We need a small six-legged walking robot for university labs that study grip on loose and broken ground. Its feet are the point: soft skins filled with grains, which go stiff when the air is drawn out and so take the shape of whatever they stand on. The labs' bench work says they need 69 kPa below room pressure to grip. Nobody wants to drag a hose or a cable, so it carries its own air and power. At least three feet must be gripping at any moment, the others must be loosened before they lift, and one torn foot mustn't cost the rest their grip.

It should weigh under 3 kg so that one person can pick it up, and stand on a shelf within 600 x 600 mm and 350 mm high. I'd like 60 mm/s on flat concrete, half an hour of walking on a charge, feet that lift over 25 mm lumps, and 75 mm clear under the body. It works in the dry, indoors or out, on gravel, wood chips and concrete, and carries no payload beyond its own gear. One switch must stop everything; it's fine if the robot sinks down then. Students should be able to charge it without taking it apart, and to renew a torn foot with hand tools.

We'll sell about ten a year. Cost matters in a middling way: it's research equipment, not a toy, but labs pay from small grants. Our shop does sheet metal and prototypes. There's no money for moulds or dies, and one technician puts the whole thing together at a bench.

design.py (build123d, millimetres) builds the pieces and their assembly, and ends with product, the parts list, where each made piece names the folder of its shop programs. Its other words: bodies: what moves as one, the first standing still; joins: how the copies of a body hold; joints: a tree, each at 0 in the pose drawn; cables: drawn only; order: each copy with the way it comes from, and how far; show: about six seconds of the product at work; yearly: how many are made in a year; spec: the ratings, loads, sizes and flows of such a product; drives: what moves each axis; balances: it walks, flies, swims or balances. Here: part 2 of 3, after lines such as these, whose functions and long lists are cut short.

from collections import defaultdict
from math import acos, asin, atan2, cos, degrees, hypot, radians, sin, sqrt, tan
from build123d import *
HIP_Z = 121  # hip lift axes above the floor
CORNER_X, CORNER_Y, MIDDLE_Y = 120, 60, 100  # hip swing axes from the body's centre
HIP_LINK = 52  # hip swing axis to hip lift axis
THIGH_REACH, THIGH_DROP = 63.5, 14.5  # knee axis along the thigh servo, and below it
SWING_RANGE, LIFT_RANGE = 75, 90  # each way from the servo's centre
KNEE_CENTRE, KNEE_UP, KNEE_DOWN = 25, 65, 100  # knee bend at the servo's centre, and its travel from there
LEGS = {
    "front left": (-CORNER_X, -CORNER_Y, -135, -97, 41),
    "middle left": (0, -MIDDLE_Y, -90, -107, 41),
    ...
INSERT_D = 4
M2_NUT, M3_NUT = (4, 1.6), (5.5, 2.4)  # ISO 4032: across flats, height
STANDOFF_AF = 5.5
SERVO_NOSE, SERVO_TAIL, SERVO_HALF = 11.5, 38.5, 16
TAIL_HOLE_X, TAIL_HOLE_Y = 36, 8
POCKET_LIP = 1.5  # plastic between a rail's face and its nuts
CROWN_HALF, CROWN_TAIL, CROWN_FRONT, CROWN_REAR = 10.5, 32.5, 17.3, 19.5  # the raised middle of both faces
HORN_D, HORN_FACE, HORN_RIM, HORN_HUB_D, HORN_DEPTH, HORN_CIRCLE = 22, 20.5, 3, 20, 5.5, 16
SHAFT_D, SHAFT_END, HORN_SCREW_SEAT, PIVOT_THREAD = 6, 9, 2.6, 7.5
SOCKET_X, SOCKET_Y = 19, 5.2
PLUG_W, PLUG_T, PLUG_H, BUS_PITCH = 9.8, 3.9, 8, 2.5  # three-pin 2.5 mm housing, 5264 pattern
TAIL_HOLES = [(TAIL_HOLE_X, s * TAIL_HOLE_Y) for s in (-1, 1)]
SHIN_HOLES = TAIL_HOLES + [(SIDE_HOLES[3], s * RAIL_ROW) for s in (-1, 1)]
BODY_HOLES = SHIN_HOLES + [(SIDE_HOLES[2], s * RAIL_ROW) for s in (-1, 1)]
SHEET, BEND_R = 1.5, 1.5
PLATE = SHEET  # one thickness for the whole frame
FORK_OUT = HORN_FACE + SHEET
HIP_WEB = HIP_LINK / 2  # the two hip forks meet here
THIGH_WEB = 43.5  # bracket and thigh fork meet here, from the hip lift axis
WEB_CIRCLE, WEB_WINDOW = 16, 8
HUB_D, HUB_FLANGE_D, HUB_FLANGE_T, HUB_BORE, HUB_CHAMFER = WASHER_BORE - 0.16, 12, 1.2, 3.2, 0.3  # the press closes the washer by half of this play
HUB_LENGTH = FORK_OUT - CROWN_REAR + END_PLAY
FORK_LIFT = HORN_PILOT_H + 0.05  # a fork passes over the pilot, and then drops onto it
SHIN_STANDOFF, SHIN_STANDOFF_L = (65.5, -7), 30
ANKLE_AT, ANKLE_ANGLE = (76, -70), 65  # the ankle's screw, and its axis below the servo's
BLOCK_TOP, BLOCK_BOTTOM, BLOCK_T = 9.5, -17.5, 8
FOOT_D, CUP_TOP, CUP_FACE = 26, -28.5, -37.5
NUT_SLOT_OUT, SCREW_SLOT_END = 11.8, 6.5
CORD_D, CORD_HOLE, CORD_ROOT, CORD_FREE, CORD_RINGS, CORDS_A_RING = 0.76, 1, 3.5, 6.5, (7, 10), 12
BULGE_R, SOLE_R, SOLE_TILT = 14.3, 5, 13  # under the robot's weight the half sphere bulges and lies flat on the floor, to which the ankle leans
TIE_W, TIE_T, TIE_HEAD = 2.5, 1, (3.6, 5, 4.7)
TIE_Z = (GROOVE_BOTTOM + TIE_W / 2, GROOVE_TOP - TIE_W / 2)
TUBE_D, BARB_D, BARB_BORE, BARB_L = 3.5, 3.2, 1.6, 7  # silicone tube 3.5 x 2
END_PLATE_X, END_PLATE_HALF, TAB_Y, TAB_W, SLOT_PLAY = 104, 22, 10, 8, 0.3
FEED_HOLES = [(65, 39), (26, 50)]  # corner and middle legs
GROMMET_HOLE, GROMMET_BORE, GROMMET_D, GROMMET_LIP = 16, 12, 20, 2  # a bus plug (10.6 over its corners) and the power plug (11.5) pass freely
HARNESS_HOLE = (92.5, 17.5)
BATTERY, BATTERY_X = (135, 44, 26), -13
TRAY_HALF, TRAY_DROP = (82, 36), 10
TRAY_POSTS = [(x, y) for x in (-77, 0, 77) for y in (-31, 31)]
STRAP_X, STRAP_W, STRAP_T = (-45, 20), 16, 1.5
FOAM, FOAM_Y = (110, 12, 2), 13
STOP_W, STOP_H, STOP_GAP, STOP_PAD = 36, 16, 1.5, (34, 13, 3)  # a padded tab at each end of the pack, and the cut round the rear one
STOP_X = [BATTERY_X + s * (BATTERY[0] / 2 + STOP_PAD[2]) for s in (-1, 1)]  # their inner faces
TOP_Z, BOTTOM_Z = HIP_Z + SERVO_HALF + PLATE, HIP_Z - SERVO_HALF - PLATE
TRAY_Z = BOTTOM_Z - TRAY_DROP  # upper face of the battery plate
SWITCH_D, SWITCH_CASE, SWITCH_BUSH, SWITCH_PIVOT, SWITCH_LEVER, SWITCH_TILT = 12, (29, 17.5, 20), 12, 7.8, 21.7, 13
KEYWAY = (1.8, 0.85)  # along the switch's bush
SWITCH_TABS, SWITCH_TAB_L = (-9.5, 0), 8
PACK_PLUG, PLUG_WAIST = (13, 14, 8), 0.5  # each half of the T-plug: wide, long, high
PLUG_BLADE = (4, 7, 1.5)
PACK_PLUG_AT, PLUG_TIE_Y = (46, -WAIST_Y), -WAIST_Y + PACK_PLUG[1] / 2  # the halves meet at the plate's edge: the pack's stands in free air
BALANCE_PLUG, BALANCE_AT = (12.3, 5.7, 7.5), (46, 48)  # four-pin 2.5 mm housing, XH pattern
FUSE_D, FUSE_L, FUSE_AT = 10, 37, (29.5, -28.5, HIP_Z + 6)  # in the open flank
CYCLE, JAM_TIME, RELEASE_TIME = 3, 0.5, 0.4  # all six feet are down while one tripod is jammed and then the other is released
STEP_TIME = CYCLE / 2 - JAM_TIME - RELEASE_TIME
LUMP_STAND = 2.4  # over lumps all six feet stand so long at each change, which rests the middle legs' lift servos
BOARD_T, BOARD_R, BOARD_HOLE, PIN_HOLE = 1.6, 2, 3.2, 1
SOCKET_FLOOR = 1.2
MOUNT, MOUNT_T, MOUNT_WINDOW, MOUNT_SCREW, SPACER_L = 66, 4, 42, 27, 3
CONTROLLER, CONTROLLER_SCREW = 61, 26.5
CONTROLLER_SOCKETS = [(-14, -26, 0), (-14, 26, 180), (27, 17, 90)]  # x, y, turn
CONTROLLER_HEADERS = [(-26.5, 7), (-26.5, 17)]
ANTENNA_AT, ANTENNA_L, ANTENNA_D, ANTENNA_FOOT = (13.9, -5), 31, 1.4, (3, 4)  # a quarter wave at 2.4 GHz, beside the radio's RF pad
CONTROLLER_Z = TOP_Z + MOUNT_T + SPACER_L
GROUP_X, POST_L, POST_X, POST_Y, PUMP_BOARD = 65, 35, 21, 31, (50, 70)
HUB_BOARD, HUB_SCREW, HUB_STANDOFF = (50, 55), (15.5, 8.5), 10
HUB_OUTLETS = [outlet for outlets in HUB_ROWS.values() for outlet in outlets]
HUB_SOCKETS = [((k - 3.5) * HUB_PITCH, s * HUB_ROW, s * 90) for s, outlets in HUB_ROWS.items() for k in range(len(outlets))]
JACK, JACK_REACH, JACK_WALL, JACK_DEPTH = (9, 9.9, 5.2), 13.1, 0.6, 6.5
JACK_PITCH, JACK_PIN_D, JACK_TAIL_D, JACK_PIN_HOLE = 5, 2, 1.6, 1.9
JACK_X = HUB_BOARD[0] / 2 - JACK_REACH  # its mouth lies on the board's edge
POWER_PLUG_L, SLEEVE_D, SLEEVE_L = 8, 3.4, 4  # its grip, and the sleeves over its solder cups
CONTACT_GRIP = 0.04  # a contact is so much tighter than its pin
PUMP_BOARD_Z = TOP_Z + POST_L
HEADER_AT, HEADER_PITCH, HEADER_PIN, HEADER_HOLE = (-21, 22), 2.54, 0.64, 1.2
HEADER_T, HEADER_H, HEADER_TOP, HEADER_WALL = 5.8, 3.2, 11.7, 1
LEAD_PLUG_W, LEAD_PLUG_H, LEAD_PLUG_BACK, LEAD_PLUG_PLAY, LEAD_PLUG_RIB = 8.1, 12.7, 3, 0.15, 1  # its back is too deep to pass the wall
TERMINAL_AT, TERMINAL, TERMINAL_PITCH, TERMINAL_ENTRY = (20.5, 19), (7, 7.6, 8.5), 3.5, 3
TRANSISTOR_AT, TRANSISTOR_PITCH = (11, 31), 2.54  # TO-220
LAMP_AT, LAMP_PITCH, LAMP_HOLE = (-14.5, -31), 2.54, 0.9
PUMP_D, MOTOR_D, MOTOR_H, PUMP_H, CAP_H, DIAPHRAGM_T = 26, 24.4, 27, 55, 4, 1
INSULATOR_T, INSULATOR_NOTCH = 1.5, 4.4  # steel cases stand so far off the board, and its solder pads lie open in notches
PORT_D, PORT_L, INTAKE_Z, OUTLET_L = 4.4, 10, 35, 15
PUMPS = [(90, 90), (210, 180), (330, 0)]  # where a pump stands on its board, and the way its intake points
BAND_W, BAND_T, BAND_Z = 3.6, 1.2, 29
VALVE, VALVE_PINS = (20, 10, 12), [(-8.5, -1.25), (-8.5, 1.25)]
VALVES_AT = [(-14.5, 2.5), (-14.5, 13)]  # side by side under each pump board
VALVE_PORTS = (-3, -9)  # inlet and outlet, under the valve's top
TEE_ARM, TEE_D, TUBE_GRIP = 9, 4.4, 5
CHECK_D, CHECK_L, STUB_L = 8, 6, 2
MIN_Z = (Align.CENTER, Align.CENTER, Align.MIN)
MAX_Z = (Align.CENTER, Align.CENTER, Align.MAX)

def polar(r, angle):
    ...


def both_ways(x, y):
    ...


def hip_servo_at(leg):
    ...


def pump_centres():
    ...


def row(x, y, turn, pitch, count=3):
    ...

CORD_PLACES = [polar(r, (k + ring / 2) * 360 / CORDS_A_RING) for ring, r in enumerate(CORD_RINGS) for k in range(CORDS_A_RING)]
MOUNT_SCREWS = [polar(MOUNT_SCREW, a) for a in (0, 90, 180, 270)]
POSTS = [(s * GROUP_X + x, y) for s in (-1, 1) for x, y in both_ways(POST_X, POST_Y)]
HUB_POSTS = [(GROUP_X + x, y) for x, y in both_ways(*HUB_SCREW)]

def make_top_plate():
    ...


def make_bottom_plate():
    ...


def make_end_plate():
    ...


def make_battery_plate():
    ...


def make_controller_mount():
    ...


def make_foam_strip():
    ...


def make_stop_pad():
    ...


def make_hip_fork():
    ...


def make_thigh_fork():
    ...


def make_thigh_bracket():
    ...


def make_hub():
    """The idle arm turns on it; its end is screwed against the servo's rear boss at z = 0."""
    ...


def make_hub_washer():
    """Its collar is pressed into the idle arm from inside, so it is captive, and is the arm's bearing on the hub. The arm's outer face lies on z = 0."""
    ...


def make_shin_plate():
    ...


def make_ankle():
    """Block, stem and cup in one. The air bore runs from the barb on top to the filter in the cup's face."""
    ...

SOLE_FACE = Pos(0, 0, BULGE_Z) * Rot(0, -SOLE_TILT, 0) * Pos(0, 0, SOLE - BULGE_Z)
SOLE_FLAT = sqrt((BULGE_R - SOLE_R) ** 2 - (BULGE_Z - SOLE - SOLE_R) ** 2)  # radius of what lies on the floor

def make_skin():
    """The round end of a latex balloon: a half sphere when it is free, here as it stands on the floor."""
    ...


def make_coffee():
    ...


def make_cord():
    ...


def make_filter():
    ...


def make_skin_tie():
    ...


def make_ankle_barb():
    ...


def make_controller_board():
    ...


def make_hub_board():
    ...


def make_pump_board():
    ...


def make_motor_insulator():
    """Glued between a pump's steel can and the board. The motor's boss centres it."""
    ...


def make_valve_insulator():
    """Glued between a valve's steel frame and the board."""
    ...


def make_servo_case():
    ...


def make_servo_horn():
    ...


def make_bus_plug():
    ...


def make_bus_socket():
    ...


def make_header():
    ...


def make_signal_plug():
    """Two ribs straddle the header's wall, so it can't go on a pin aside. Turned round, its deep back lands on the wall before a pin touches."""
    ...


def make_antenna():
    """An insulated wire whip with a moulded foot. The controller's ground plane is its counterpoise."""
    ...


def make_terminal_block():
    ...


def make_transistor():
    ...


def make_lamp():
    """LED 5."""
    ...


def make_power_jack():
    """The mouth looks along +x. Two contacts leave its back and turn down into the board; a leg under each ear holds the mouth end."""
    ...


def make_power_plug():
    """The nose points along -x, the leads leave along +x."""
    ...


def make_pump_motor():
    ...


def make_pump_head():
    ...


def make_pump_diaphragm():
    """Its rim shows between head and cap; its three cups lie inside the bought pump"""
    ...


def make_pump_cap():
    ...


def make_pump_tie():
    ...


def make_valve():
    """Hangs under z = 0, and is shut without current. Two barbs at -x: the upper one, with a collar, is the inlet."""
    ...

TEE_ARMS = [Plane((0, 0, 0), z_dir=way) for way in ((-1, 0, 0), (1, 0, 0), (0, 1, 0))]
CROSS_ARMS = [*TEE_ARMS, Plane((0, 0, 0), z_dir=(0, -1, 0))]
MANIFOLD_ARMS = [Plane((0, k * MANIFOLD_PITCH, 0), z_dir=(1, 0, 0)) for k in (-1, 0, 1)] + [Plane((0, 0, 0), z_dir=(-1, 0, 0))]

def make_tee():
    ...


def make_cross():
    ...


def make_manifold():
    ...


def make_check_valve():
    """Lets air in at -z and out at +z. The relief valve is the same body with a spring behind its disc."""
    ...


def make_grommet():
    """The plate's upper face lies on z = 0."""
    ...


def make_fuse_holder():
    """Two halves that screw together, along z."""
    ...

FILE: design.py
def make_plug_tie():
    """Round the harness plug's waist and the strip of plate under it; z = 0 is the plate's underside."""
    wide, high = PACK_PLUG[0] - 2 * PLUG_WAIST, PLATE + PACK_PLUG[2] - PLUG_WAIST
    with BuildPart() as tie:
        with BuildSketch(Plane.XZ * Pos(0, high / 2)):
            RectangleRounded(wide + 2 * TIE_T, high + 2 * TIE_T, TIE_T)
            Rectangle(wide, high, mode=Mode.SUBTRACT)
        extrude(amount=TIE_W / 2, both=True)
        with Locations((-wide / 2 + TIE_HEAD[2] / 2, 0, high + TIE_T * 0.8)):
            Box(*reversed(TIE_HEAD), align=MIN_Z)
    return tie.part


def make_battery():
    with BuildPart() as pack:
        Box(*BATTERY, align=MIN_Z)
        fillet(pack.edges(), 2.5)
    return pack.part


def make_battery_strap():
    """Round the pack and, through two slots, round the battery plate; z = 0 is the plate's underside."""
    high = PLATE + FOAM[2] + BATTERY[2]
    with BuildPart() as strap:
        with BuildSketch(Plane.YZ * Pos(0, high / 2)):
            RectangleRounded(BATTERY[1] + 2 * STRAP_T, high + 2 * STRAP_T, STRAP_T + 1)
            Rectangle(BATTERY[1], high, mode=Mode.SUBTRACT)
        extrude(amount=STRAP_W / 2, both=True)
    return strap.part


def t_plug(side, blades, grip=0):
    """Half of a T-plug, from the mating face at y = 0 toward side, with a waist to grip. Its two blades stand as a T, so it fits one way only."""
    wide, long, high = PACK_PLUG
    with BuildPart() as half:
        with Locations((0, side * long / 2)):
            Box(*PACK_PLUG, align=MIN_Z)
            chamfer(half.edges().filter_by(Axis.Y), 1)
        with BuildSketch(Plane.XZ.offset(-side * long / 2)):
            Rectangle(wide, high, align=(Align.CENTER, Align.MIN))
            Rectangle(wide - 2 * PLUG_WAIST, high - PLUG_WAIST, align=(Align.CENTER, Align.MIN), mode=Mode.SUBTRACT)
        extrude(amount=TIE_W / 2 + 0.25, both=True, mode=Mode.SUBTRACT)
        with Locations(Pos(-wide / 4, -PLUG_BLADE[1] / 2, high / 2) * Rot(0, 90, 0), Pos(wide / 5, -PLUG_BLADE[1] / 2, high / 2)):
            Box(*PLUG_BLADE[:2], PLUG_BLADE[2] - grip, mode=blades)
    return half.part


def make_harness_plug():
    return t_plug(1, Mode.ADD)


def make_battery_plug():
    return t_plug(-1, Mode.SUBTRACT, CONTACT_GRIP)


def make_balance_plug():
    """The lead enters at z = 0."""
    with BuildPart() as plug:
        Box(*BALANCE_PLUG, align=MIN_Z)
        chamfer(plug.edges().filter_by(Axis.Z).group_by(Axis.Y)[0], 0.8)  # polarising corners
        with Locations(*[(x, y, BALANCE_PLUG[2]) for x, y in row(0, 0, 0, BUS_PITCH, 4)]):
            Box(1, 1, BALANCE_PLUG[2] / 2, align=MAX_Z, mode=Mode.SUBTRACT)
    return plug.part


def make_switch():
    with BuildPart() as switch:
        Box(*SWITCH_CASE, align=MAX_Z)
        chamfer(switch.edges().group_by(Axis.Z)[0], 1)
        Cylinder(SWITCH_D / 2, SWITCH_BUSH, align=MIN_Z)
        with Locations(*[(x, 0, -SWITCH_CASE[2]) for x in SWITCH_TABS]):
            Box(0.8, 6.3, SWITCH_TAB_L, align=MAX_Z)
        with Locations((0, 0, SWITCH_PIVOT - 4.4)):
            Cylinder(4.35, SWITCH_BUSH, align=MIN_Z, mode=Mode.SUBTRACT)
        with Locations((SWITCH_D / 2, 0)):
            Box(2 * KEYWAY[1], KEYWAY[0], SWITCH_BUSH, align=MIN_Z, mode=Mode.SUBTRACT)
    return switch.part


def make_switch_lever():
    with BuildPart() as lever:
        Sphere(4.3)
        Cone(1.8, 3, SWITCH_LEVER, align=MIN_Z)
        fillet(lever.edges().group_by(Axis.Z)[-1], 2.4)
    return lever.part


def make_cap_screw(d, length):
    """ISO 4762."""
    head, key = {2: (3.8, 1.5), 3: (5.5, 2.5)}[d]
    with BuildPart() as screw:
        Cylinder(head / 2, d, align=MIN_Z)
        Cylinder(d / 2, length, align=MAX_Z)
        with BuildSketch(Plane.XY.offset(d)):
            RegularPolygon(key / 2, 6, major_radius=False)
        extrude(amount=-0.55 * d, mode=Mode.SUBTRACT)
    return screw.part


def make_horn_screw():
    """ISO 7045 M3x6."""
    with BuildPart() as screw:
        Cylinder(5.6 / 2, 2.4, align=MIN_Z)
        chamfer(screw.edges().group_by(Axis.Z)[-1], 0.8)
        Cylinder(3 / 2, 6, align=MAX_Z)
        with Locations((0, 0, 2.4)):
            Box(3, 0.7, 1.4, align=MAX_Z, mode=Mode.SUBTRACT)
            Box(0.7, 3, 1.4, align=MAX_Z, mode=Mode.SUBTRACT)
    return screw.part


def make_hexagon(d, af, height):
    """A nut or a standoff."""
    with BuildPart() as part:
        with BuildSketch():
            RegularPolygon(af / 2, 6, major_radius=False)
            Circle(d / 2, mode=Mode.SUBTRACT)
        extrude(amount=height)
    return part.part


def make_insert():
    """Heat-set, M3, as long as the controller mount is thick."""
    with BuildPart() as insert:
        Cylinder(INSERT_D / 2, MOUNT_T, align=MAX_Z)
        Hole(3 / 2)
    return insert.part


def make_ring(bore, outside, height):
    with BuildPart() as ring:
        Cylinder(outside / 2, height, align=MIN_Z)
        Hole(bore / 2)
    return ring.part


# ================================================================ where each copy lies, what it moves with, and when it goes in
PLACES, BODIES, JOINS = defaultdict(list), defaultdict(list, frame=[]), []
JOINTS, DRIVES, ORDER, CABLES = [], [], [], []
FLIP, WORLD = Rot(180, 0, 0), Location()
UP, DOWN = (0, 0, 1), (0, 0, -1)
ANKLE_IN_SHIN = Pos(ANKLE_AT[0], 0, ANKLE_AT[1]) * Rot(0, ANKLE_ANGLE - 90, 0)


def point(frame, p=(0, 0, 0)):
    return [round(v, 3) for v in (frame * Pos(*p)).position]


def way(frame, v):
    return [round(c, 5) for c in ((frame * Pos(*v)).position - frame.position).normalized()]


def place(piece, body, at):
    PLACES[piece].append(at)
    BODIES[body].append(name := f"{piece}-{len(PLACES[piece])}")
    return name


def put(copies, frame=WORLD, side=UP, travel=15):
    return {"put": [copies] if isinstance(copies, str) else list(copies), "from": way(frame, side), "travel": travel}


def fit(piece, body, places, travel=12):
    """One step for copies that all go in along their own z."""
    return put([place(piece, body, at) for at in places], places[0], UP, travel)


def first(*copies):
    return {"put": list(copies)}


def group(name, steps, frame=WORLD, side=UP, travel=60):
    return [{"group": name, "steps": steps}, put("@" + name, frame, side, travel)]


def forked(name, steps, lift, frame, side, travel):
    """A group that joins a fork to its servo: it slides in clear of the horn's pilot, and then drops onto it."""
    return [{"group": name, "steps": steps}, {"put": ["@" + name], "path": [[FORK_LIFT * c for c in lift], [travel * c for c in way(frame, side)]]}]


def faces_of(frame, z):
    """Frames on the two faces at +-z, each looking outward."""
    return frame * Pos(0, 0, z), frame * FLIP * Pos(0, 0, z)


SOLE_CENTRE = (ANKLE_IN_SHIN * SOLE_FACE * Pos(0, 0, SOLE_R)).position


def sole_height(shin_slope):
    """How high the sole's centre lies when the skin rests on the floor."""
    return SOLE_R + SOLE_FLAT * abs(sin(radians(shin_slope + ANKLE_ANGLE - 90 - SOLE_TILT)))


def thigh_slope(shin_slope):
    """The thigh servo's rise at which the skin rests on the floor."""
    knee_z = sole_height(shin_slope) - (Rot(0, shin_slope, 0) * Pos(SOLE_CENTRE)).position.Z
    return degrees(asin((knee_z - HIP_Z) / hypot(THIGH_REACH, THIGH_DROP)) + atan2(THIGH_DROP, THIGH_REACH))


def servo(at, horn_at, body, horn_body, holes):
    """A servo with its nuts pressed into the pockets: case, horn, steps."""
    case, horn = place("Servo case", body, at), place("Servo horn", horn_body, horn_at)
    steps = [first(case, horn), fit("Horn screw", horn_body, [horn_at * Pos(0, 0, HORN_FACE - HORN_SCREW_SEAT)])]
    nuts = defaultdict(list)
    for x, y in holes:
        turn = 0 if x == TAIL_HOLE_X else 90 if y > 0 else -90
        for z in (SERVO_HALF - POCKET_LIP - M2_NUT[1], POCKET_LIP - SERVO_HALF):
            nuts[turn].append(place("Nut M2", body, at * Pos(x, y, z) * Rot(0, 0, turn)))
    return case, horn, steps + [put(names, at, (*polar(1, turn), 0), 6) for turn, names in nuts.items()]


def fork_with_washer(piece, body, at, horn_at):
    """Steps that press the washer into a fork's idle arm."""
    fork, step = place(piece, body, at), fit("Hub washer", body, [horn_at * Pos(0, 0, -FORK_OUT)], 5)
    JOINS.append([step["put"][0], fork, "press"])
    return [first(fork), step]


def pivot(at, horn_at, body, horn_body):
    """Steps that close a fork, which sits on the horn's pilot: four screws in the horn, then hub and screw behind."""
    rear = at * FLIP * Pos(0, 0, CROWN_REAR)
    return [fit("Screw M2x6", horn_body, [horn_at * Pos(*polar(HORN_CIRCLE / 2, a), FORK_OUT) for a in (0, 90, 180, 270)]),
            fit("Hub", body, [rear]), fit("Screw M3x10", body, [rear * Pos(0, 0, HUB_LENGTH + HUB_FLANGE_T)])]


def web_bolts(web, body):
    """Four screws and nuts through two webs that meet at x = 0; the heads lie at +x."""
    places = [web * Rot(0, 90, 0) * Pos(*polar(WEB_CIRCLE / 2, a)) for a in (0, 90, 180, 270)]
    return [fit("Screw M2x6", body, [p * Pos(0, 0, SHEET) for p in places]), fit("Nut M2", body, [p * FLIP * Pos(0, 0, SHEET) for p in places], 5)]


def servo_plugs(case, at, body, sides):
    places = [at * FLIP * Pos(SOCKET_X, -s * SOCKET_Y, CROWN_REAR - PLUG_H + 1) * Rot(0, 0, 90) for s in sides]
    step = fit("Bus plug", body, places)
    JOINS.extend([plug, case, "press"] for plug in step["put"])  # here and on the boards a plug holds by its friction lock and pulls out by hand
    return step


def foot(at, body, tie_turns):
    ankle, fitting, skin = place("Ankle", body, at), place("Ankle barb", body, at * Pos(0, 0, BLOCK_TOP)), place("Skin", body, at)
    cords = [place("Cord", body, at * Pos(x, y, CUP_FACE + CORD_ROOT)) for x, y in CORD_PLACES]
    bands = [place(tie, body, at * Pos(0, 0, z) * Rot(0, 0, turn)) for tie, z, turn in zip(("White skin tie", "Black skin tie"), TIE_Z, tie_turns)]
    nuts = [place("Nut M3", body, at * Rot(s * 90, 0, 0) * Pos(0, 0, NUT_SLOT_OUT - M3_NUT[1])) for s in (-1, 1)]
    felt = place("Filter", body, at * Pos(0, 0, CUP_FACE))
    JOINS.extend([[fitting, ankle, "glue"], [felt, ankle, "press"], *([band, skin, "clamp"] for band in bands), [skin, ankle, "clamp"], *([cord, ankle, "glue"] for cord in cords)])
    return [first(ankle), put(fitting, at), put(cords, at, DOWN, 6), put(felt, at, DOWN),
            put(place("Coffee", body, at), at, DOWN), put(skin, at, DOWN, 20), *({"put": [band], "in_place": "tied"} for band in bands), put(nuts, at, (1, 0, 0), 10)]


FEEDS = {leg: (FEED_HOLES[0][0] * x / CORNER_X if x else FEED_HOLES[1][0], FEED_HOLES[x == 0][1] * y / abs(y)) for leg, (x, y, *_) in LEGS.items()}


def feed_side(leg):
    """Which of a hip servo's two sockets lies nearer to the leg's grommet."""
    return 1 if (hip_servo_at(leg).inverse() * Pos(*FEEDS[leg])).position.Y > 0 else -1


SKIN_TIES = [(-150,), (180, 100), (-125,), (60, -95), (0,), (45,)]  # where the heads lie: every foot has a white tie, and two a black one above it
FRAMES, HIP_SERVO_STEPS, LEG_STEPS = {}, [], []
for (leg, (x, y, out, heading, shin_slope)), tie in zip(LEGS.items(), SKIN_TIES):
    hand, rise = (1 if y > 0 else -1), thigh_slope(shin_slope)
    hip, thigh, shin = (f"{leg} {link}" for link in ("hip", "thigh", "shin"))
    # Link frames: x runs outward along the link and y along the lift and knee axes. The leg servos' horns face the front.
    H = Pos(x, y, HIP_Z) * Rot(0, 0, heading)
    T = H * Pos(HIP_LINK, 0, 0) * Rot(0, -rise, 0)
    S = T * Pos(THIGH_REACH, 0, -THIGH_DROP) * Rot(0, rise + shin_slope, 0)
    lying, upright = Rot(-90 * hand, 0, 0), Rot(90, 0, 0)
    at = [Pos(0, 0, HIP_Z) * hip_servo_at(leg), T * lying, S * lying]
    horn_at = [H, H * Pos(HIP_LINK, 0, 0) * lying, T * Pos(THIGH_REACH, 0, -THIGH_DROP) * Rot(0, KNEE_CENTRE, 0) * lying]
    FRAMES[leg] = (H, T, S, at, hand)
    swing_case, swing_horn, swing_steps = servo(at[0], horn_at[0], "frame", hip, BODY_HOLES)
    lift_case, lift_horn, lift_steps = servo(at[1], horn_at[1], thigh, hip, TAIL_HOLES)
    knee_case, knee_horn, knee_steps = servo(at[2], horn_at[2], shin, thigh, SHIN_HOLES)
    HIP_SERVO_STEPS += group(f"{leg} hip servo", swing_steps, side=DOWN, travel=10)

    inner, outer = H * Pos(HIP_WEB, 0, 0) * Rot(0, 0, 180), H * Pos(HIP_WEB, 0, 0) * upright
    hip_steps = [*fork_with_washer("Hip fork", hip, inner, horn_at[0]),
                 *group(f"{leg} lift fork", fork_with_washer("Hip fork", hip, outer, horn_at[1]), H, (1, 0, 0), 15), *web_bolts(inner, hip)]

    web = T * Pos(THIGH_WEB, 0, 0) * upright
    thigh_steps = [*fork_with_washer("Thigh fork", thigh, web, horn_at[2]), put(place("Thigh bracket", thigh, web * Rot(0, 0, 180)), T, (-1, 0, 0)), *web_bolts(web, thigh),
                   *group(f"{leg} lift servo", lift_steps, T, (-1, 0, 0), 15),
                   *[fit("Screw M2x6", thigh, [face * Pos(*p) for p in TAIL_HOLES]) for face in faces_of(at[1], SERVO_HALF + SHEET)]]

    flat = S * upright
    spacer = flat * Pos(*SHIN_STANDOFF)
    side_screws = [[fit("Screw M2x6", shin, [face * Pos(*p) for p in SHIN_HOLES]), fit("Screw M3x10", shin, [face * Pos(u, s * v) for u, v in (SHIN_STANDOFF, ANKLE_AT)])]
                   for s, face in zip((1, -1), faces_of(flat, SERVO_HALF + PLATE))]
    shin_steps = [*knee_steps, put(place("Shin plate", shin, flat * Pos(0, 0, -SERVO_HALF - PLATE)), flat, DOWN), side_screws[1][0],
                  *group(f"{leg} foot", foot(S * ANKLE_IN_SHIN, shin, tie), flat, UP, 10),
                  fit("Thick shim", shin, [spacer * Pos(0, 0, -SERVO_HALF)]), fit("Shin standoff", shin, [spacer * Pos(0, 0, -SHIN_STANDOFF_L / 2)]), side_screws[1][1],
                  *[fit("Shim", shin, [spacer * Pos(0, 0, SHIN_STANDOFF_L / 2 + z)]) for z in (0, 0.5)],
                  fit("Shin plate", shin, [flat * Pos(0, 0, SERVO_HALF)]), *side_screws[0]]

    leg_steps = [*thigh_steps, *forked(shin, shin_steps, way(at[2], DOWN), S, (1, 0, 0), 30), *pivot(at[2], horn_at[2], shin, thigh),
                 *forked(hip, hip_steps, way(at[1], UP), H, (-1, 0, 0), 30), *pivot(at[1], horn_at[1], thigh, hip),
                 servo_plugs(lift_case, at[1], thigh, (-1, 1)), servo_plugs(knee_case, at[2], shin, (hand,))]
    LEG_STEPS += [*forked(f"{leg} leg", leg_steps, UP, H, (1, 0, 0), 40), *pivot(at[0], horn_at[0], "frame", hip), servo_plugs(swing_case, at[0], "frame", (feed_side(leg),))]

    bend = rise + shin_slope - KNEE_CENTRE
    for axis, on, moves, frame, about, low, high, by in (
            ("swing", "frame", hip, H, UP, out - SWING_RANGE - heading, out + SWING_RANGE - heading, [swing_case, swing_horn]),
            ("lift", hip, thigh, T, (0, -1, 0), -LIFT_RANGE - rise, LIFT_RANGE - rise, [lift_case, lift_horn]),
            ("knee", thigh, shin, S, (0, -1, 0), bend - KNEE_DOWN, bend + KNEE_UP, [knee_case, knee_horn])):
        JOINTS.append({"name": f"{leg} {axis}", "type": "hinge", "on": on, "moves": moves, "at": point(frame), "axis": way(frame, about), "range": [round(low, 1), round(high, 1)]})
        DRIVES.append({"joint": f"{leg} {axis}", "by": by, "rated": 0.3, "peak": 1.5, "speed": 354, "brake": False})


def over(places, z, frame=WORLD):
    return [frame * Pos(x, y, z) for x, y in places]


def under(places, z):
    return [Pos(x, y, z) * FLIP for x, y in places]


def joined(step, to, *how):
    JOINS.extend([copy, other, word] for copy, other in zip(step["put"], to if isinstance(to, list) else [to] * len(step["put"])) for word in how)
    return step


def bus_sockets(pcb, top, sockets, spare=0):
    """Steps for a board's bus sockets, and for the plugs that go later into all but the first, spare ones."""
    places = [top * Pos(x, y) * Rot(0, 0, turn) for x, y, turn in sockets]
    step = joined(fit("Bus socket", "frame", places), pcb, "solder")
    return step, joined(fit("Bus plug", "frame", [p * Pos(0, 0, SOCKET_FLOOR) for p in places[spare:]], 8), step["put"][spare:], "press")


def headers(pcb, places):
    step = joined(fit("Header", "frame", places), pcb, "solder")
    return step, joined(fit("Signal plug", "frame", [p * Pos(0, 0, HEADER_H) for p in places]), step["put"], "press")


# The body is built from the top plate down. Every screw that runs in metal gets medium thread locker, but for the six under the battery plate.
SERVO_SCREWS = [tuple((hip_servo_at(leg) * Pos(*p)).position)[:2] for leg in LEGS for p in BODY_HOLES]
controller_screws = both_ways(CONTROLLER_SCREW, CONTROLLER_SCREW)
mount = place("Controller mount", "frame", Pos(0, 0, TOP_Z))
inserts = joined(fit("Insert", "frame", over(MOUNT_SCREWS + controller_screws, TOP_Z + MOUNT_T)), mount, "press")  # knurled, and pressed in hot
top_plate = place("Top plate", "frame", Pos(0, 0, TOP_Z - PLATE))
ORDER += [first(top_plate), joined(fit("Grommet", "frame", over([*FEEDS.values(), HARNESS_HOLE], TOP_Z)), top_plate, "snap"),
          *HIP_SERVO_STEPS, fit("Screw M2x8", "frame", over(SERVO_SCREWS, TOP_Z)),
          *group("mount", [first(mount), inserts]), fit("Post", "frame", over(POSTS, TOP_Z)), fit("Standoff", "frame", over(HUB_POSTS, TOP_Z)),
          fit("Screw M3x6", "frame", under(MOUNT_SCREWS + POSTS + HUB_POSTS, TOP_Z - PLATE))]

CONTROLLER_TOP, HUB_TOP = Pos(0, 0, CONTROLLER_Z + BOARD_T), Pos(GROUP_X, 0, TOP_Z + HUB_STANDOFF + BOARD_T)
controller, hub_board = place("Controller board", "frame", Pos(0, 0, CONTROLLER_Z)), place("Hub board", "frame", HUB_TOP * Pos(0, 0, -BOARD_T))
controller_sockets, controller_plugs = bus_sockets(controller, CONTROLLER_TOP, CONTROLLER_SOCKETS, spare=2)
controller_headers, signal_plugs = headers(controller, over(CONTROLLER_HEADERS, 0, CONTROLLER_TOP))
hub_sockets, hub_plugs = bus_sockets(hub_board, HUB_TOP, HUB_SOCKETS)
jack = joined(fit("Power jack", "frame", [HUB_TOP * Pos(JACK_X, 0)]), hub_board, "solder")
antenna = joined(fit("Antenna", "frame", over([ANTENNA_AT], 0, CONTROLLER_TOP)), controller, "solder")
POWER_PLUG = HUB_TOP * Pos(JACK_X + JACK_REACH, 0, JACK[2] / 2)
ORDER += [fit("Spacer", "frame", over(controller_screws, TOP_Z + MOUNT_T)), *group("controller", [first(controller), controller_sockets, controller_headers, antenna]),
          fit("Screw M3x8", "frame", over(controller_screws, 0, CONTROLLER_TOP)), *group("hub", [first(hub_board), hub_sockets, jack]),
          fit("Screw M3x6", "frame", over(both_ways(*HUB_SCREW), 0, HUB_TOP)), controller_plugs, hub_plugs, signal_plugs,
          joined(put(place("Power plug", "frame", POWER_PLUG), side=(1, 0, 0)), jack["put"], "press")]

SWITCH = Location(Plane((END_PLATE_X - PLATE / 2, 0, HIP_Z), (0, 1, 0), (1, 0, 0)))
LEVER = SWITCH * Pos(0, 0, SWITCH_PIVOT)
switch, lever = place("Switch", "frame", SWITCH), place("Switch lever", "switch lever", LEVER * Rot(0, -SWITCH_TILT, 0))
JOINTS.append({"name": "main switch", "type": "hinge", "on": "frame", "moves": "switch lever", "at": point(LEVER), "axis": way(LEVER, (0, 1, 0)), "range": [0, 2 * SWITCH_TILT], "holds_by": [switch, lever]})
# Plate and nut go over the tilted lever, and then straight along the bush.
over_lever = [[length * c for c in way(frame, UP)] for frame, length in ((SWITCH, SWITCH_BUSH + 0.5), (LEVER * Rot(0, -SWITCH_TILT, 0), SWITCH_LEVER + 5))]
rear_end = [first(switch, lever), {"put": [place("End plate", "frame", SWITCH)], "path": over_lever}, {"put": [place("Switch nut", "frame", SWITCH * Pos(0, 0, PLATE))], "path": over_lever}]
bottom_plate = place("Bottom plate", "frame", Pos(0, 0, BOTTOM_Z))
bottom = [first(bottom_plate), joined(fit("Grommet", "frame", under(FEEDS.values(), BOTTOM_Z)), bottom_plate, "snap"),
          put([place("Standoff", "frame", p) for p in over(TRAY_POSTS, TRAY_Z)], side=DOWN), fit("Screw M3x6", "frame", over(TRAY_POSTS, BOTTOM_Z + PLATE))]
# The harness is made up on the bench. Its power plug passes through the grommet while the body is still open, and two receptacles push onto the switch;
# fuse holder and T-plug hang out of the flank until the bottom plate is on.
FUSE, T_PLUG = Pos(*FUSE_AT) * Rot(0, 90, 0), Pos(*PACK_PLUG_AT, BOTTOM_Z + PLATE)
harness_plug = place("Harness plug", "frame", T_PLUG)
plug_tie = {"put": [place("Plug tie", "frame", Pos(PACK_PLUG_AT[0], PLUG_TIE_Y, BOTTOM_Z))], "in_place": "tied"}
harness = [put(place("Fuse holder", "frame", FUSE), side=(0.3, -1, 0), travel=90), put(harness_plug, side=(0, -1, 0), travel=30),
           joined(joined(plug_tie, harness_plug, "tie"), bottom_plate, "tie")]
PACK = Pos(BATTERY_X, 0, TRAY_Z + FOAM[2])
tray, pack = place("Battery plate", "frame", Pos(0, 0, TRAY_Z - PLATE)), place("Battery", "frame", PACK)
stop_pads = [joined(fit("Stop pad", "frame", [Location(Plane((x, 0, TRAY_Z + STOP_H - STOP_PAD[1] / 2), (0, 1, 0), (s, 0, 0)))]), tray, "glue") for x, s in zip(STOP_X, (1, -1))]
straps = {"put": [place("Battery strap", "frame", Pos(x, 0, TRAY_Z - PLATE)) for x in STRAP_X], "in_place": "wound"}
battery = [first(tray), joined(fit("Foam strip", "frame", over([(BATTERY_X, -FOAM_Y), (BATTERY_X, FOAM_Y)], TRAY_Z)), tray, "glue"), *stop_pads,
           put(pack), joined(joined(straps, pack, "tie"), tray, "tie")]
# The pack's two plugs are led out through the flanks, and it is charged by them where it lies.
BALANCE = Pos(*BALANCE_AT, PACK.position.Z + BATTERY[2] * 0.7) * Rot(-90, 0, 0)
pack_plugs = [put(place("Balance plug", "frame", BALANCE), BALANCE), joined(put(place("Battery plug", "frame", T_PLUG), side=(0, -1, 0)), harness_plug, "press")]
ORDER += [*group("rear end", rear_end, side=DOWN, travel=40), put(place("End plate", "frame", Rot(0, 0, 180) * SWITCH), side=DOWN, travel=40),
          *group("bottom", bottom, side=DOWN, travel=20), fit("Screw M2x8", "frame", under(SERVO_SCREWS, BOTTOM_Z)), *harness,
          *group("battery", battery, side=DOWN, travel=40), fit("Screw M3x6", "frame", under(TRAY_POSTS, TRAY_Z - PLATE)), *LEG_STEPS]

# Two like pump groups stand back to back; each serves one tripod.
GROUPS = {"front": Pos(-GROUP_X, 0, PUMP_BOARD_Z + BOARD_T) * Rot(0, 0, 180), "rear": Pos(GROUP_X, 0, PUMP_BOARD_Z + BOARD_T)}
PUMP_AT, VALVES = {}, {name: over(VALVES_AT, -BOARD_T - INSULATOR_T, top) for name, top in GROUPS.items()}

for name, top in GROUPS.items():
    pcb = place("Pump board", "frame", top * Pos(0, 0, -BOARD_T))
    header, signal_plug = headers(pcb, [top * Pos(*HEADER_AT)])
    under_valves, valves = (put([place(piece, "frame", at) for at in VALVES[name]], side=DOWN) for piece in ("Valve insulator", "Valve"))
    steps = [first(pcb), header, joined(fit("Terminal block", "frame", [top * Pos(*TERMINAL_AT)]), pcb, "solder"), joined(fit("Transistor", "frame", [top * Pos(*TRANSISTOR_AT)]), pcb, "solder"),
             joined(fit("Lamp", "frame", [top * Pos(*LAMP_AT) * Rot(0, 0, 90)]), pcb, "solder"),
             joined(under_valves, pcb, "glue"), joined(joined(valves, under_valves["put"], "glue"), pcb, "solder")]
    PUMP_AT[name], heads = [top * Pos(*centre, INSULATOR_T) * Rot(0, 0, intake) for centre, (_, intake) in zip(pump_centres(), PUMPS)], []
    for pump in PUMP_AT[name]:
        disc = place("Motor insulator", "frame", pump * Pos(0, 0, -INSULATOR_T))
        motor, head, diaphragm, cap = (place(part, "frame", pump) for part in ("Pump motor", "Pump head", "Pump diaphragm", "Pump cap"))
        JOINS += [[disc, pcb, "glue"], [motor, disc, "glue"], [motor, pcb, "solder"]]
        heads.append(head)
        steps += [put(disc, travel=60), put([motor, head, diaphragm, cap], travel=60)]
    band = place("Pump tie", "frame", top * Pos(0, 0, INSULATOR_T + BAND_Z))
    JOINS += [[band, head, "tie"] for head in heads]
    ORDER += [*group(f"{name} pumps", steps + [{"put": [band], "in_place": "tied"}]), fit("Screw M3x6", "frame", over(both_ways(POST_X, POST_Y), 0, top)), signal_plug]
ORDER += pack_plugs


# ================================================================ cables and tubes
BUS, POWER, WIRE = 2.5, 2.4, 1.4  # three-core 22 AWG bus cable, 16 AWG and 22 AWG single cores
BLACK, RED, SILICONE = "black rubber", "#7a1822 rubber", "#e9e7e3 rubber"
PLUG_TOP = CROWN_REAR + 1  # a servo's plugs stand so far from its middle
CABLE_SIDE = PLUG_TOP + 8.5  # leg cables run so far out, and cross each joint on its axis


def station(body, frame, p, direction):
    return [body, point(frame, p), way(frame, direction)]


def bends(*corners, body="frame"):
    """Stations of a lead that rounds each corner of a polyline as widely as it can."""
    corners = [Vector(*c) for c in corners]
    runs = [b - a for a, b in zip(corners, corners[1:])]
    halves = [0, *(tan(radians(a.get_angle(b)) / 2) for a, b in zip(runs, runs[1:])), 0]
    room = [run.length / max(a + b, 1e-6) for run, a, b in zip(runs, halves, halves[1:])]
    spots = [(corners[0], runs[0])]
    for k in range(1, len(runs)):
        cut = min(room[k - 1], room[k]) * halves[k]
        spots += [(corners[k] - runs[k - 1].normalized() * cut, runs[k - 1]), (corners[k] + runs[k].normalized() * cut, runs[k])]
    spots = [s for s, before in zip(spots, [None, *spots]) if not before or (s[0] - before[0]).length > 1]
    spots = [s for s in spots if (s[0] - corners[-1]).length > 1] + [(corners[-1], runs[-1])]
    return [station(body, WORLD, p, tuple(run)) for p, run in spots]


def lead(d, finish, stations):
    CABLES.append({"d": d, "finish": finish, "through": stations})


def leaving(frame, length):
    """Two corners: a mouth, and a point so far out along its z."""
    return [point(frame), point(frame, (0, 0, length))]


def entering(frame, length):
    return leaving(frame, length)[::-1]


def servo_socket(at, side):
    return at * FLIP * Pos(SOCKET_X, -side * SOCKET_Y, PLUG_TOP)


def plug_tops(top, sockets):
    return [top * Pos(x, y, SOCKET_FLOOR + PLUG_H) * Rot(0, 0, turn) for x, y, turn in sockets]


HUB_PORTS, CONTROLLER_PORTS = dict(zip(HUB_OUTLETS, plug_tops(HUB_TOP, HUB_SOCKETS))), plug_tops(CONTROLLER_TOP, CONTROLLER_SOCKETS)
ARCH_Z, BELLY_Z = PUMP_BOARD_Z - 5, HIP_Z - CABLE_SIDE
FEED_GAP = 3.6  # between a leg's two feeds in their grommets
# Corners of a feed between its plug on the hub and its grommet; the front legs' arch past the controller's sides.
FEED_WAYS = {"front left lift": [(50, -38, ARCH_Z), (-10, -39, ARCH_Z + 6), (-48, -39, ARCH_Z - 2)], "front left swing": [(54, -42, ARCH_Z), (-10, -43, ARCH_Z + 7), (-48, -43, ARCH_Z - 2)],
             "front right lift": [(50, 38, ARCH_Z), (-10, 39, ARCH_Z), (-48, 39, ARCH_Z - 2)], "front right swing": [(54, 42, ARCH_Z), (-10, 43, ARCH_Z), (-48, 43, ARCH_Z - 2)],
             "middle left lift": [(54, -47, ARCH_Z)], "middle left swing": [(58, -54, ARCH_Z)], "middle right lift": [(54, 47, ARCH_Z)], "middle right swing": [(58, 54, ARCH_Z)]}


def feed(leg, axis, aside, *onward):
    """Stations of a feed from the hub, through a grommet in each body plate, and on under the body."""
    (x, y), outlet = FEEDS[leg], f"{leg} {axis}"
    along, out = polar(aside, 45 if "middle" in leg else 90)
    hole = Vector(x + along, y + out * y / abs(y), BELLY_Z)
    clear = hole + (Vector(*onward[0]) - hole).normalized() * GROMMET_BORE  # it has turned by here
    return bends(*leaving(HUB_PORTS[outlet], 9), *FEED_WAYS.get(outlet, []), (hole.X, hole.Y, ARCH_Z - (12 if "front" in leg else 0)), hole, clear, *onward)


for leg, (H, T, S, at, hand) in FRAMES.items():
    hip, thigh, shin = f"{leg} hip", f"{leg} thigh", f"{leg} shin"
    side, down, near = -hand * CABLE_SIDE, -CABLE_SIDE, feed_side(leg)
    # One feed turns up into the hip servo. The other runs on to the lift servo: under the swing axis, up the hip link's rear side and over the lift axis.
    lead(BUS, BLACK, feed(leg, "swing", FEED_GAP / 2, *entering(servo_socket(at[0], near), CABLE_SIDE - PLUG_TOP)))
    lead(BUS, BLACK, feed(leg, "lift", -FEED_GAP / 2, point(at[0], (SOCKET_X + 5, -near, down)), point(at[0], (0, 0, down)))
         + [station(hip, H, (22, side * 0.6, down + 3), (1, -hand, 0.4)), station(hip, H, (36, side, -12), (1, 0, 1)), station(hip, H, (HIP_LINK, side, 0), (1, 0, 0.4)),
            station(thigh, T, (SOCKET_X, -hand * PLUG_TOP, -SOCKET_Y), (0, hand, 0))])
    # Lift servo to knee servo, over the knee axis.
    lead(BUS, BLACK, [station(thigh, T, (SOCKET_X, -hand * PLUG_TOP, SOCKET_Y), (0, -hand, 0)), station(thigh, T, (SOCKET_X + 11, side, SOCKET_Y + 2), (1, 0, 0.1)),
                      station(thigh, T, (THIGH_REACH, side, -THIGH_DROP), (0.4, 0, -1)), station(shin, S, (SOCKET_X, -hand * PLUG_TOP, -SOCKET_Y), (0, hand, 0))])
lead(BUS, BLACK, bends(*leaving(HUB_PORTS["controller"], 9), *entering(CONTROLLER_PORTS[2], 12)))

# Signals from the controller arch over to the pump boards.
front_signal, rear_signal = (top * Pos(*HEADER_AT, HEADER_H + LEAD_PLUG_H) for top in GROUPS.values())
to_front, to_rear = (CONTROLLER_TOP * Pos(*header, HEADER_H + LEAD_PLUG_H) for header in CONTROLLER_HEADERS)
lead(1.6, BLACK, bends(*leaving(to_front, 30), (-24, -3, 222), (0, -10, 230), (-16, -20, 246), *entering(front_signal, 30)))
lead(1.6, BLACK, bends(*leaving(to_rear, 52), (-4, 20, 240), (30, 22, 232), *entering(rear_signal, 20)))

# Each pump board has an outlet of its own on the hub: plus on the middle pin, ground on the inner one.
for finish, pole in ((RED, -1), (BLACK, 1)):
    y = pole * TERMINAL_PITCH / 2
    front_plug, rear_plug = (HUB_PORTS[f"{name} pumps"] * Pos(-BUS_PITCH * (pole > 0), 0) for name in GROUPS)
    front, rear = (top * Pos(TERMINAL_AT[0] + TERMINAL[0] / 2 - 2, TERMINAL_AT[1] + y, TERMINAL_ENTRY) * Rot(0, 90, 0) for top in GROUPS.values())
    lead(WIRE, finish, bends(*leaving(rear_plug, 6 - pole), (*point(rear, (0, 0, 11 + 2 * pole))[:2], rear_plug.position.Z + 6 - pole), *entering(rear, 11 + 2 * pole)))
    lead(WIRE, finish, bends(*leaving(front_plug, 7), (10, -24 + y, ARCH_Z - 4), (-45, -23 + y, TOP_Z + 19 + y), (*point(front, (0, 0, 14))[:2], TOP_Z + 3), *entering(front, 14)))


def pack_end(y):
    return PACK * Pos(BATTERY[0] / 2, y, BATTERY[2] * 0.7) * Rot(0, 90, 0)


# Battery, T-plug, fuse, main switch, power plug. The pack's leads pass over the rear stop and loop out of the flank, wide of its plug.
switch_in, switch_out = (SWITCH * Pos(x, 0, -SWITCH_CASE[2] - SWITCH_TAB_L) * FLIP for x in SWITCH_TABS)
for finish, pole in ((RED, 1), (BLACK, -1)):
    pack_side, robot_side = (T_PLUG * Pos(-3 * pole, s * PACK_PLUG[1], PACK_PLUG[2] / 2) * Rot(-s * 90, 0, 0) for s in (-1, 1))
    out, loop = leaving(pack_end(-13 + 3 * pole), 17 + 2 * pole), entering(pack_side, 11 + 2 * pole)
    lead(POWER, finish, bends(*out, (out[1][0], loop[0][1], out[1][2]), *loop))
    cup = POWER_PLUG * Pos(POWER_PLUG_L + SLEEVE_L, pole * JACK_PITCH / 2) * Rot(0, 90, 0)
    drop, into_cup = (HARNESS_HOLE[0] + 2, HARNESS_HOLE[1] + 1.5 - 1.5 * pole), entering(cup, 10 - 2 * pole)
    up = [(*drop, TOP_Z + 18), (into_cup[0][0], drop[1], TOP_Z + 18), *into_cup]
    if pole > 0:
        fuse_in = entering(FUSE * FLIP * Pos(0, 0, FUSE_L / 2), 10)
        lead(POWER, finish, bends(*leaving(robot_side, 8), (*fuse_in[0][:2], robot_side.position.Z), *fuse_in))
        lead(POWER, finish, bends(*leaving(FUSE * Pos(0, 0, FUSE_L / 2), 11), *entering(switch_in, 16)))
        lead(POWER, finish, bends(*leaving(switch_out, 11), (GROUP_X - 1, drop[1], HIP_Z + 3), (*drop, HIP_Z + 6), *up))
    else:
        low = robot_side.position.Z
        lead(POWER, finish, bends(*leaving(robot_side, 8), (GROUP_X + 1, robot_side.position.Y + 8, low), (GROUP_X + 1, drop[1], low), (*drop, low + 4), *up))
# Four thin cores, one from each end of each cell, for the charger to balance them.
balance_out, balance_in = leaving(pack_end(12), 8), entering(BALANCE * FLIP, 20)
lead(BUS, BLACK, bends(*balance_out, (balance_out[1][0], *balance_in[0][1:]), *balance_in))


def fitting(piece, arms, at, x_way, y_way):
    """Hangs a fitting in its tubes; gives a frame on the tip of each barb."""
    x_way = Vector(x_way).normalized()
    frame = Location(Plane(at, x_way, x_way.cross(Vector(y_way))))
    ORDER.append(put(place(piece, "frame", frame), frame, UP, 6))
    return [frame * arm.location * Pos(0, 0, TEE_ARM) for arm in arms]


def pushed_on(stations):
    """A tube runs on over the barb at each end."""
    ends = [[body, [round(c + s * TUBE_GRIP * d, 3) for c, d in zip(at, direction)], direction] for s, (body, at, direction) in ((-1, stations[0]), (1, stations[-1]))]
    lead(TUBE_D, SILICONE, [ends[0], *stations, ends[1]])


def tube(*corners):
    pushed_on(bends(*corners))


def in_line(piece, at, direction):
    """Hangs a check or relief valve in its tubes; gives a frame on the tip of its inlet and of its outlet."""
    frame = Location(Plane(at, z_dir=direction))
    ORDER.append(put(place(piece, "frame", frame), frame, (0, 1, 0), 6))
    return faces_of(frame, CHECK_L / 2 + BARB_L)[::-1]


def one_way_tube(*corners):
    """A tube with a check valve in the middle of its second run; air passes in the order of the corners."""
    a, b = Vector(*corners[1]), Vector(*corners[2])
    inlet, outlet = in_line("Check valve", (a + b) / 2, b - a)
    tube(*corners[:2], point(inlet))
    tube(point(outlet), *corners[2:])


def stub(piece, tip, outward):
    """A valve on a short, straight tube from a barb; it passes air outward, or else toward that barb. Gives a frame on its free end."""
    ends = in_line(piece, point(tip, (0, 0, STUB_L + BARB_L + CHECK_L / 2)), way(tip, UP if outward else DOWN))
    near, far = ends if outward else ends[::-1]
    tube(point(tip), point(near))
    return far


INTAKES = {name: [pump * Pos(PUMP_D / 2 + PORT_L, 0, INTAKE_Z) * Rot(0, 90, 0) for pump in pumps] for name, pumps in PUMP_AT.items()}
OUTLETS = {name: [pump * Pos(0, 0, PUMP_H + OUTLET_L) for pump in pumps] for name, pumps in PUMP_AT.items()}
# A board's two valves open together, to loosen its group's feet. The blow valve joins these feet to the other group's outlets,
# and the air valve opens that group's inner pump to the room. Each is given as its inlet and its outlet.
BLOW_VALVE, AIR_VALVE = ({name: [VALVES[name][k] * Pos(-VALVE[0] / 2 - BARB_L, 0, z) * Rot(0, -90, 0) for z in VALVE_PORTS] for name, k in zip(GROUPS, which)} for which in ((0, 1), (1, 0)))

# The inner pump of each group draws through a tee: from the air valve, or by a check valve from its foot,
# which so stays jammed while room air flows
INNER_PUMP, INNER_TEE, SUCTION = 1, (2, -8, 202), {name: list(intakes) for name, intakes in INTAKES.items()}
for name, other, s in (("front", "rear", -1), ("rear", "front", 1)):
    to_pump, to_room, to_foot = fitting("Tee", TEE_ARMS, (s * INNER_TEE[0], s * INNER_TEE[1], INNER_TEE[2]), (-s, 0, -0.7), (0, -s, 0))
    tube(*leaving(INTAKES[name][INNER_PUMP], 7), *entering(to_pump, 7))
    tube(*leaving(AIR_VALVE[other][1], 9), *entering(to_room, 14))
    SUCTION[name][INNER_PUMP] = stub("Check valve", to_foot, False)

# Each foot has a tee: its pump's suction, the foot, and the release line. A loop by the hip gives the tube slack for the thigh's whole drop.
# Leg: group, pump, the tee's place and turn, its arms in that order, corners on the way to the hip, and how far off the middle the tube crosses the knee.
FOOT_LINES = {
    "middle left": ("front", 0, (-72, -70, 208), (1, -0.1, -0.3), (0.2, 1, 0), (2, 1, 0), [(-20, -72, 174), (14, -72, 153), (2, -104, 153)], 3),
    "front right": ("front", 2, (-129, 10, 209), (0, 0.4, -1), (1, 0, 0), (2, 1, 0), [(-128, 14, 157), (-85, 54, 153), (-120, 72, 153)], 4),
    "rear right": ("front", 1, (-2, 51, 202), (0.4, 0, -0.9), (0, -1, 0), (2, 1, 0), [(40, 58, 176), (78, 58, 166), (124, 21, 156), (124, 64, 153)], 4),
    "front left": ("rear", 1, (2, -51, 202), (-0.55, 0, -0.8), (0, 1, 0), (2, 1, 0), [(-50, -56, 178), (-84, -52, 158), (-126, -23, 150), (-123, -64, 150)], -8),
    "rear left": ("rear", 2, (154, -36, 190), (0.05, -0.5, -1), (-1, 0.4, 0), (2, 1, 0), [], -5),
    "middle right": ("rear", 0, (72, 70, 208), (-1, 0.1, -0.3), (-0.2, -1, 0), (2, 1, 0), [(20, 72, 174), (-14, 72, 153), (-2, 104, 153)], 4),
}
RELEASE = {}
for leg, (name, pump, at, x_way, y_way, arms, corners, aside) in FOOT_LINES.items():
    tips = fitting("Tee", TEE_ARMS, at, x_way, y_way)
    to_pump, to_foot, RELEASE[leg] = (tips[k] for k in arms)
    H, T, S, _, hand = FRAMES[leg]
    gap = (to_pump.position - SUCTION[name][pump].position).length / 3
    tube(*leaving(SUCTION[name][pump], gap), *entering(to_pump, gap))
    hip, thigh, shin = f"{leg} hip", f"{leg} thigh", f"{leg} shin"
    if corners:
        start = bends(*leaving(to_foot, 14), *corners) + [station(thigh, T, (20, aside, 23), (1, 0, -0.5)), station(thigh, T, (THIGH_WEB + 7, aside, 15.5), (1, 0, -0.35))]
    else:  # this one drops through the hip fork and hangs in a loop under its thigh
        start = [station("frame", to_foot, (0, 0, 0), UP), station(hip, H, (33, 0, 14), (0, -0.3, -1)), station(hip, H, (33, -4, -16), DOWN), station(hip, H, (58, 14, -53), (1, 0.8, 0)),
                 station(thigh, T, (52, 38, -26), (0.8, 0.1, 0.8)), station(thigh, T, (71, 21, 1), (0.35, -1, 0.1))]
    pushed_on(start + [station(shin, S, (12, aside, 16.5), (1, 0 if corners else -0.3, -0.1)), station(shin, S, (33, aside, 15), (1, 0, -0.2)),
                       station(shin, S, (54, aside / 2, -6), (0.4, 0, -1)), station(shin, S * ANKLE_IN_SHIN, (0, 0, BLOCK_TOP + 1 + BARB_L), DOWN)])

# A group's three outlets join and arch over to the blow valve on the other group's board.
rear_out, front_out = fitting("Manifold", MANIFOLD_ARMS, (-2, 0, 291), (1, 0, -0.1), (0, 1, 0)), fitting("Manifold", MANIFOLD_ARMS, (-3, 14, 277), (-1, 0, 0), (0, 1, 0))
for name, tips, pumps in (("rear", rear_out, (1, 2, 0)), ("front", front_out, (0, 1, 2))):
    for tip, pump, rise in zip(tips, pumps, (27, 31, 29)):
        outlet = OUTLETS[name][pump]
        tube(*leaving(outlet, rise), *entering(tip, 0.6 * abs(outlet.position.X - tip.position.X)))
# On the way, behind the pumps, lies a cross. Its relief valve is the line's only way out to the room, and its check valve lets room air in
for joined_outlets, reach_out, at, corner, port, reach_in in ((rear_out[3], 36, (-70, 44, 214), (-18, 36, 194), BLOW_VALVE["front"][0], 14),
                                                             (front_out[3], 32, (58, 46, 221), (16, 24, 190), BLOW_VALVE["rear"][0], 20)):
    below, above, inlet, exhaust = fitting("Cross", CROSS_ARMS, at, UP, (1, 0, 0))
    tube(*leaving(joined_outlets, reach_out), *entering(above, 38))
    tube(*leaving(below, 13), corner, *entering(port, reach_in))
    stub("Check valve", inlet, False)
    stub("Relief valve", exhaust, True)
# Each blow valve feeds its own group's three feet. A check valve in each branch keeps a torn skin from spoiling the other two feet's vacuum
front_in, rear_in = fitting("Manifold", MANIFOLD_ARMS, (-54, 34, 228), UP, (1, 0, 0)), fitting("Manifold", MANIFOLD_ARMS, (84, 36, 228), UP, (1, 0, 0))
tube(*leaving(BLOW_VALVE["front"][1], 22), (-13, 26, 179), *entering(front_in[3], 28))
tube(*leaving(BLOW_VALVE["rear"][1], 16), (22, 38, 178), (60, 44, 186), *entering(rear_in[3], 32))
one_way_tube(*leaving(front_in[0], 24), (-106, 20, 254), *entering(RELEASE["front right"], 20))
one_way_tube(*leaving(front_in[1], 56), (-60, -30, 284), (-102, -62, 242), *entering(RELEASE["middle left"], 20))
one_way_tube(*leaving(front_in[2], 28), (4, 46, 262), *entering(RELEASE["rear right"], 10))
one_way_tube(*leaving(rear_in[0], 34), (12, -34, 258), *entering(RELEASE["front left"], 10))
one_way_tube(*leaving(rear_in[1], 24), (120, 66, 254), *entering(RELEASE["middle right"], 28))
one_way_tube(*leaving(rear_in[2], 28), (126, -6, 242), *entering(RELEASE["rear left"], 16))

STRIDE, STEP_HEIGHT = 104, 30
STANCE_X, FIRST_STEP, SKIM = 178, 48, 0.6  # the corner feet's middle place; the short step from rest; how high a foot passes its footfalls
STANCE_OUT = 86  # in walking the feet are set down so far outside their hips: lift and knee then share the load
TRIPODS = (("front left", "rear left", "middle right"), ("front right", "rear right", "middle left"))
STANDS = {leg: (S * Pos(SOLE_CENTRE)).position for leg, (_, _, S, _, _) in FRAMES.items()}


def reach(leg, foot_x, foot_y, up):
    """Joint values that carry a foot to foot_x and foot_y, so far above the floor."""
    x, y, _, heading, shin_slope = LEGS[leg]
    r, thigh, shin = hypot(foot_x - x, foot_y - y) - HIP_LINK, hypot(THIGH_REACH, THIGH_DROP), SOLE_CENTRE.length
    fall = shin_slope
    for _ in range(3):  # the sole rolls as the shin leans
        z = sole_height(fall) + up - HIP_Z
        span, slope = hypot(r, z), atan2(z, r)
        fall = degrees(atan2(SOLE_CENTRE.Z, SOLE_CENTRE.X) - slope + acos((shin**2 + span**2 - thigh**2) / (2 * shin * span)))
    lift = degrees(slope + acos((thigh**2 + span**2 - shin**2) / (2 * thigh * span)) + atan2(THIGH_DROP, THIGH_REACH)) - thigh_slope(shin_slope)
    return {f"{leg} swing": round(degrees(atan2(foot_y - y, foot_x - x)) - heading, 1), f"{leg} lift": round(lift, 1), f"{leg} knee": round(shin_slope - fall - lift, 1)}


def gait(ahead, lifted=None, pushed=0):
    """The first tripod so many strides ahead of its middle place, and the second as far behind; or the second pushed back from where it rests."""
    move = {}
    for tripod, legs in enumerate(TRIPODS):
        for leg in legs:
            x, y = LEGS[leg][:2]
            walking = (STANCE_X * x / CORNER_X + (2 * tripod - 1) * ahead * STRIDE, y + STANCE_OUT * y / abs(y))
            foot_at = (STANDS[leg].X + pushed, STANDS[leg].Y) if tripod and pushed else walking
            move |= reach(leg, *foot_at, STEP_HEIGHT if tripod == lifted else SKIM)
    return {"move": move, "seconds": STEP_TIME / 2}


def footfall(swing, down):
    """A tripod swings over and lands. All six feet then stand until it is jammed and the other one is loose."""
    return [swing, down, {**down, "seconds": JAM_TIME + RELEASE_TIME}]


def high_step(tripod):
    """Over lumps a tripod rises straight up, swings at full height and comes straight down. The body moves only during the swing."""
    start = tripod - 0.5
    down = gait(-start)
    return [*(gait(ahead, tripod) for ahead in (start, 0, -start)), down, {**down, "seconds": LUMP_STAND}]


SHOW = [*footfall(gait(0, 0, FIRST_STEP / 2), gait(0.5, None, FIRST_STEP)), *footfall(gait(0, 1), gait(-0.5)),
        *footfall(gait(0, 0), gait(0.5)), *high_step(1), *high_step(0), *footfall(gait(0, 1), gait(0)),
        {"move": {"front left swing": -50, "front left lift": 25, "front left knee": 85}, "seconds": 0.8}]


def each(name, part):
    return [at * part for at in PLACES[name]]


if __name__ == "__main__":
    assembly = Compound(children=[
        *each("Top plate", make_top_plate()),  # Top plate
        *each("Bottom plate", make_bottom_plate()),  # Bottom plate
        *each("End plate", make_end_plate()),  # End plate
        *each("Battery plate", make_battery_plate()),  # Battery plate
        *each("Foam strip", make_foam_strip()),  # Foam strip
        *each("Stop pad", make_stop_pad()),  # Stop pad
        *each("Controller mount", make_controller_mount()),  # Controller mount
        *each("Hip fork", make_hip_fork()),  # Hip fork
        *each("Thigh bracket", make_thigh_bracket()),  # Thigh bracket
        *each("Thigh fork", make_thigh_fork()),  # Thigh fork
        *each("Hub", make_hub()),  # Hub
        *each("Hub washer", make_hub_washer()),  # Hub washer
        *each("Shin plate", make_shin_plate()),  # Shin plate
        *each("Ankle", make_ankle()),  # Ankle
        *each("Skin", make_skin()),  # Skin
        *each("Filter", make_filter()),  # Filter
        *each("Controller board", make_controller_board()),  # Controller board
        *each("Hub board", make_hub_board()),  # Hub board
        *each("Pump board", make_pump_board()),  # Pump board
        *each("Motor insulator", make_motor_insulator()),  # Motor insulator
        *each("Valve insulator", make_valve_insulator()),  # Valve insulator
        *each("Servo case", make_servo_case()),  # Servo case
        *each("Servo horn", make_servo_horn()),  # Servo horn
        *each("Horn screw", make_horn_screw()),  # Horn screw
        *each("Coffee", make_coffee()),  # Coffee
        *each("Cord", make_cord()),  # Cord
        *each("White skin tie", make_skin_tie()),  # White skin tie
        *each("Black skin tie", make_skin_tie()),  # Black skin tie
        *each("Ankle barb", make_ankle_barb()),  # Ankle barb
        *each("Pump motor", make_pump_motor()),  # Pump motor
        *each("Pump head", make_pump_head()),  # Pump head
        *each("Pump diaphragm", make_pump_diaphragm()),  # Pump diaphragm
        *each("Pump cap", make_pump_cap()),  # Pump cap
        *each("Pump tie", make_pump_tie()),  # Pump tie
        *each("Valve", make_valve()),  # Valve
        *each("Tee", make_tee()),  # Tee
        *each("Cross", make_cross()),  # Cross
        *each("Manifold", make_manifold()),  # Manifold
        *each("Check valve", make_check_valve()),  # Check valve
        *each("Relief valve", make_check_valve()),  # Relief valve
        *each("Grommet", make_grommet()),  # Grommet
        *each("Fuse holder", make_fuse_holder()),  # Fuse holder
        *each("Plug tie", make_plug_tie()),  # Plug tie
        *each("Battery", make_battery()),  # Battery
        *each("Battery strap", make_battery_strap()),  # Battery strap
        *each("Battery plug", make_battery_plug()),  # Battery plug
        *each("Harness plug", make_harness_plug()),  # Harness plug
        *each("Balance plug", make_balance_plug()),  # Balance plug
        *each("Switch", make_switch()),  # Switch
        *each("Switch lever", make_switch_lever()),  # Switch lever
        *each("Switch nut", make_hexagon(SWITCH_D, 14, 2.5)),  # Switch nut
        *each("Power jack", make_power_jack()),  # Power jack
        *each("Power plug", make_power_plug()),  # Power plug
        *each("Bus socket", make_bus_socket()),  # Bus socket
        *each("Bus plug", make_bus_plug()),  # Bus plug
        *each("Header", make_header()),  # Header
        *each("Signal plug", make_signal_plug()),  # Signal plug
        *each("Antenna", make_antenna()),  # Antenna
        *each("Terminal block", make_terminal_block()),  # Terminal block
        *each("Transistor", make_transistor()),  # Transistor
        *each("Lamp", make_lamp()),  # Lamp
        *each("Post", make_hexagon(3, STANDOFF_AF, POST_L)),  # Post
        *each("Standoff", make_hexagon(3, STANDOFF_AF, TRAY_DROP)),  # Standoff
        *each("Shin standoff", make_hexagon(3, STANDOFF_AF, SHIN_STANDOFF_L)),  # Shin standoff
        *each("Spacer", make_ring(3.2, 6, SPACER_L)),  # Spacer
        *each("Insert", make_insert()),  # Insert
        *each("Shim", make_ring(3, 6, 0.5)),  # Shim
        *each("Thick shim", make_ring(3, 6, 1)),  # Thick shim
        *each("Screw M2x6", make_cap_screw(2, 6)),  # Screw M2x6
        *each("Screw M2x8", make_cap_screw(2, 8)),  # Screw M2x8
        *each("Screw M3x6", make_cap_screw(3, 6)),  # Screw M3x6
        *each("Screw M3x8", make_cap_screw(3, 8)),  # Screw M3x8
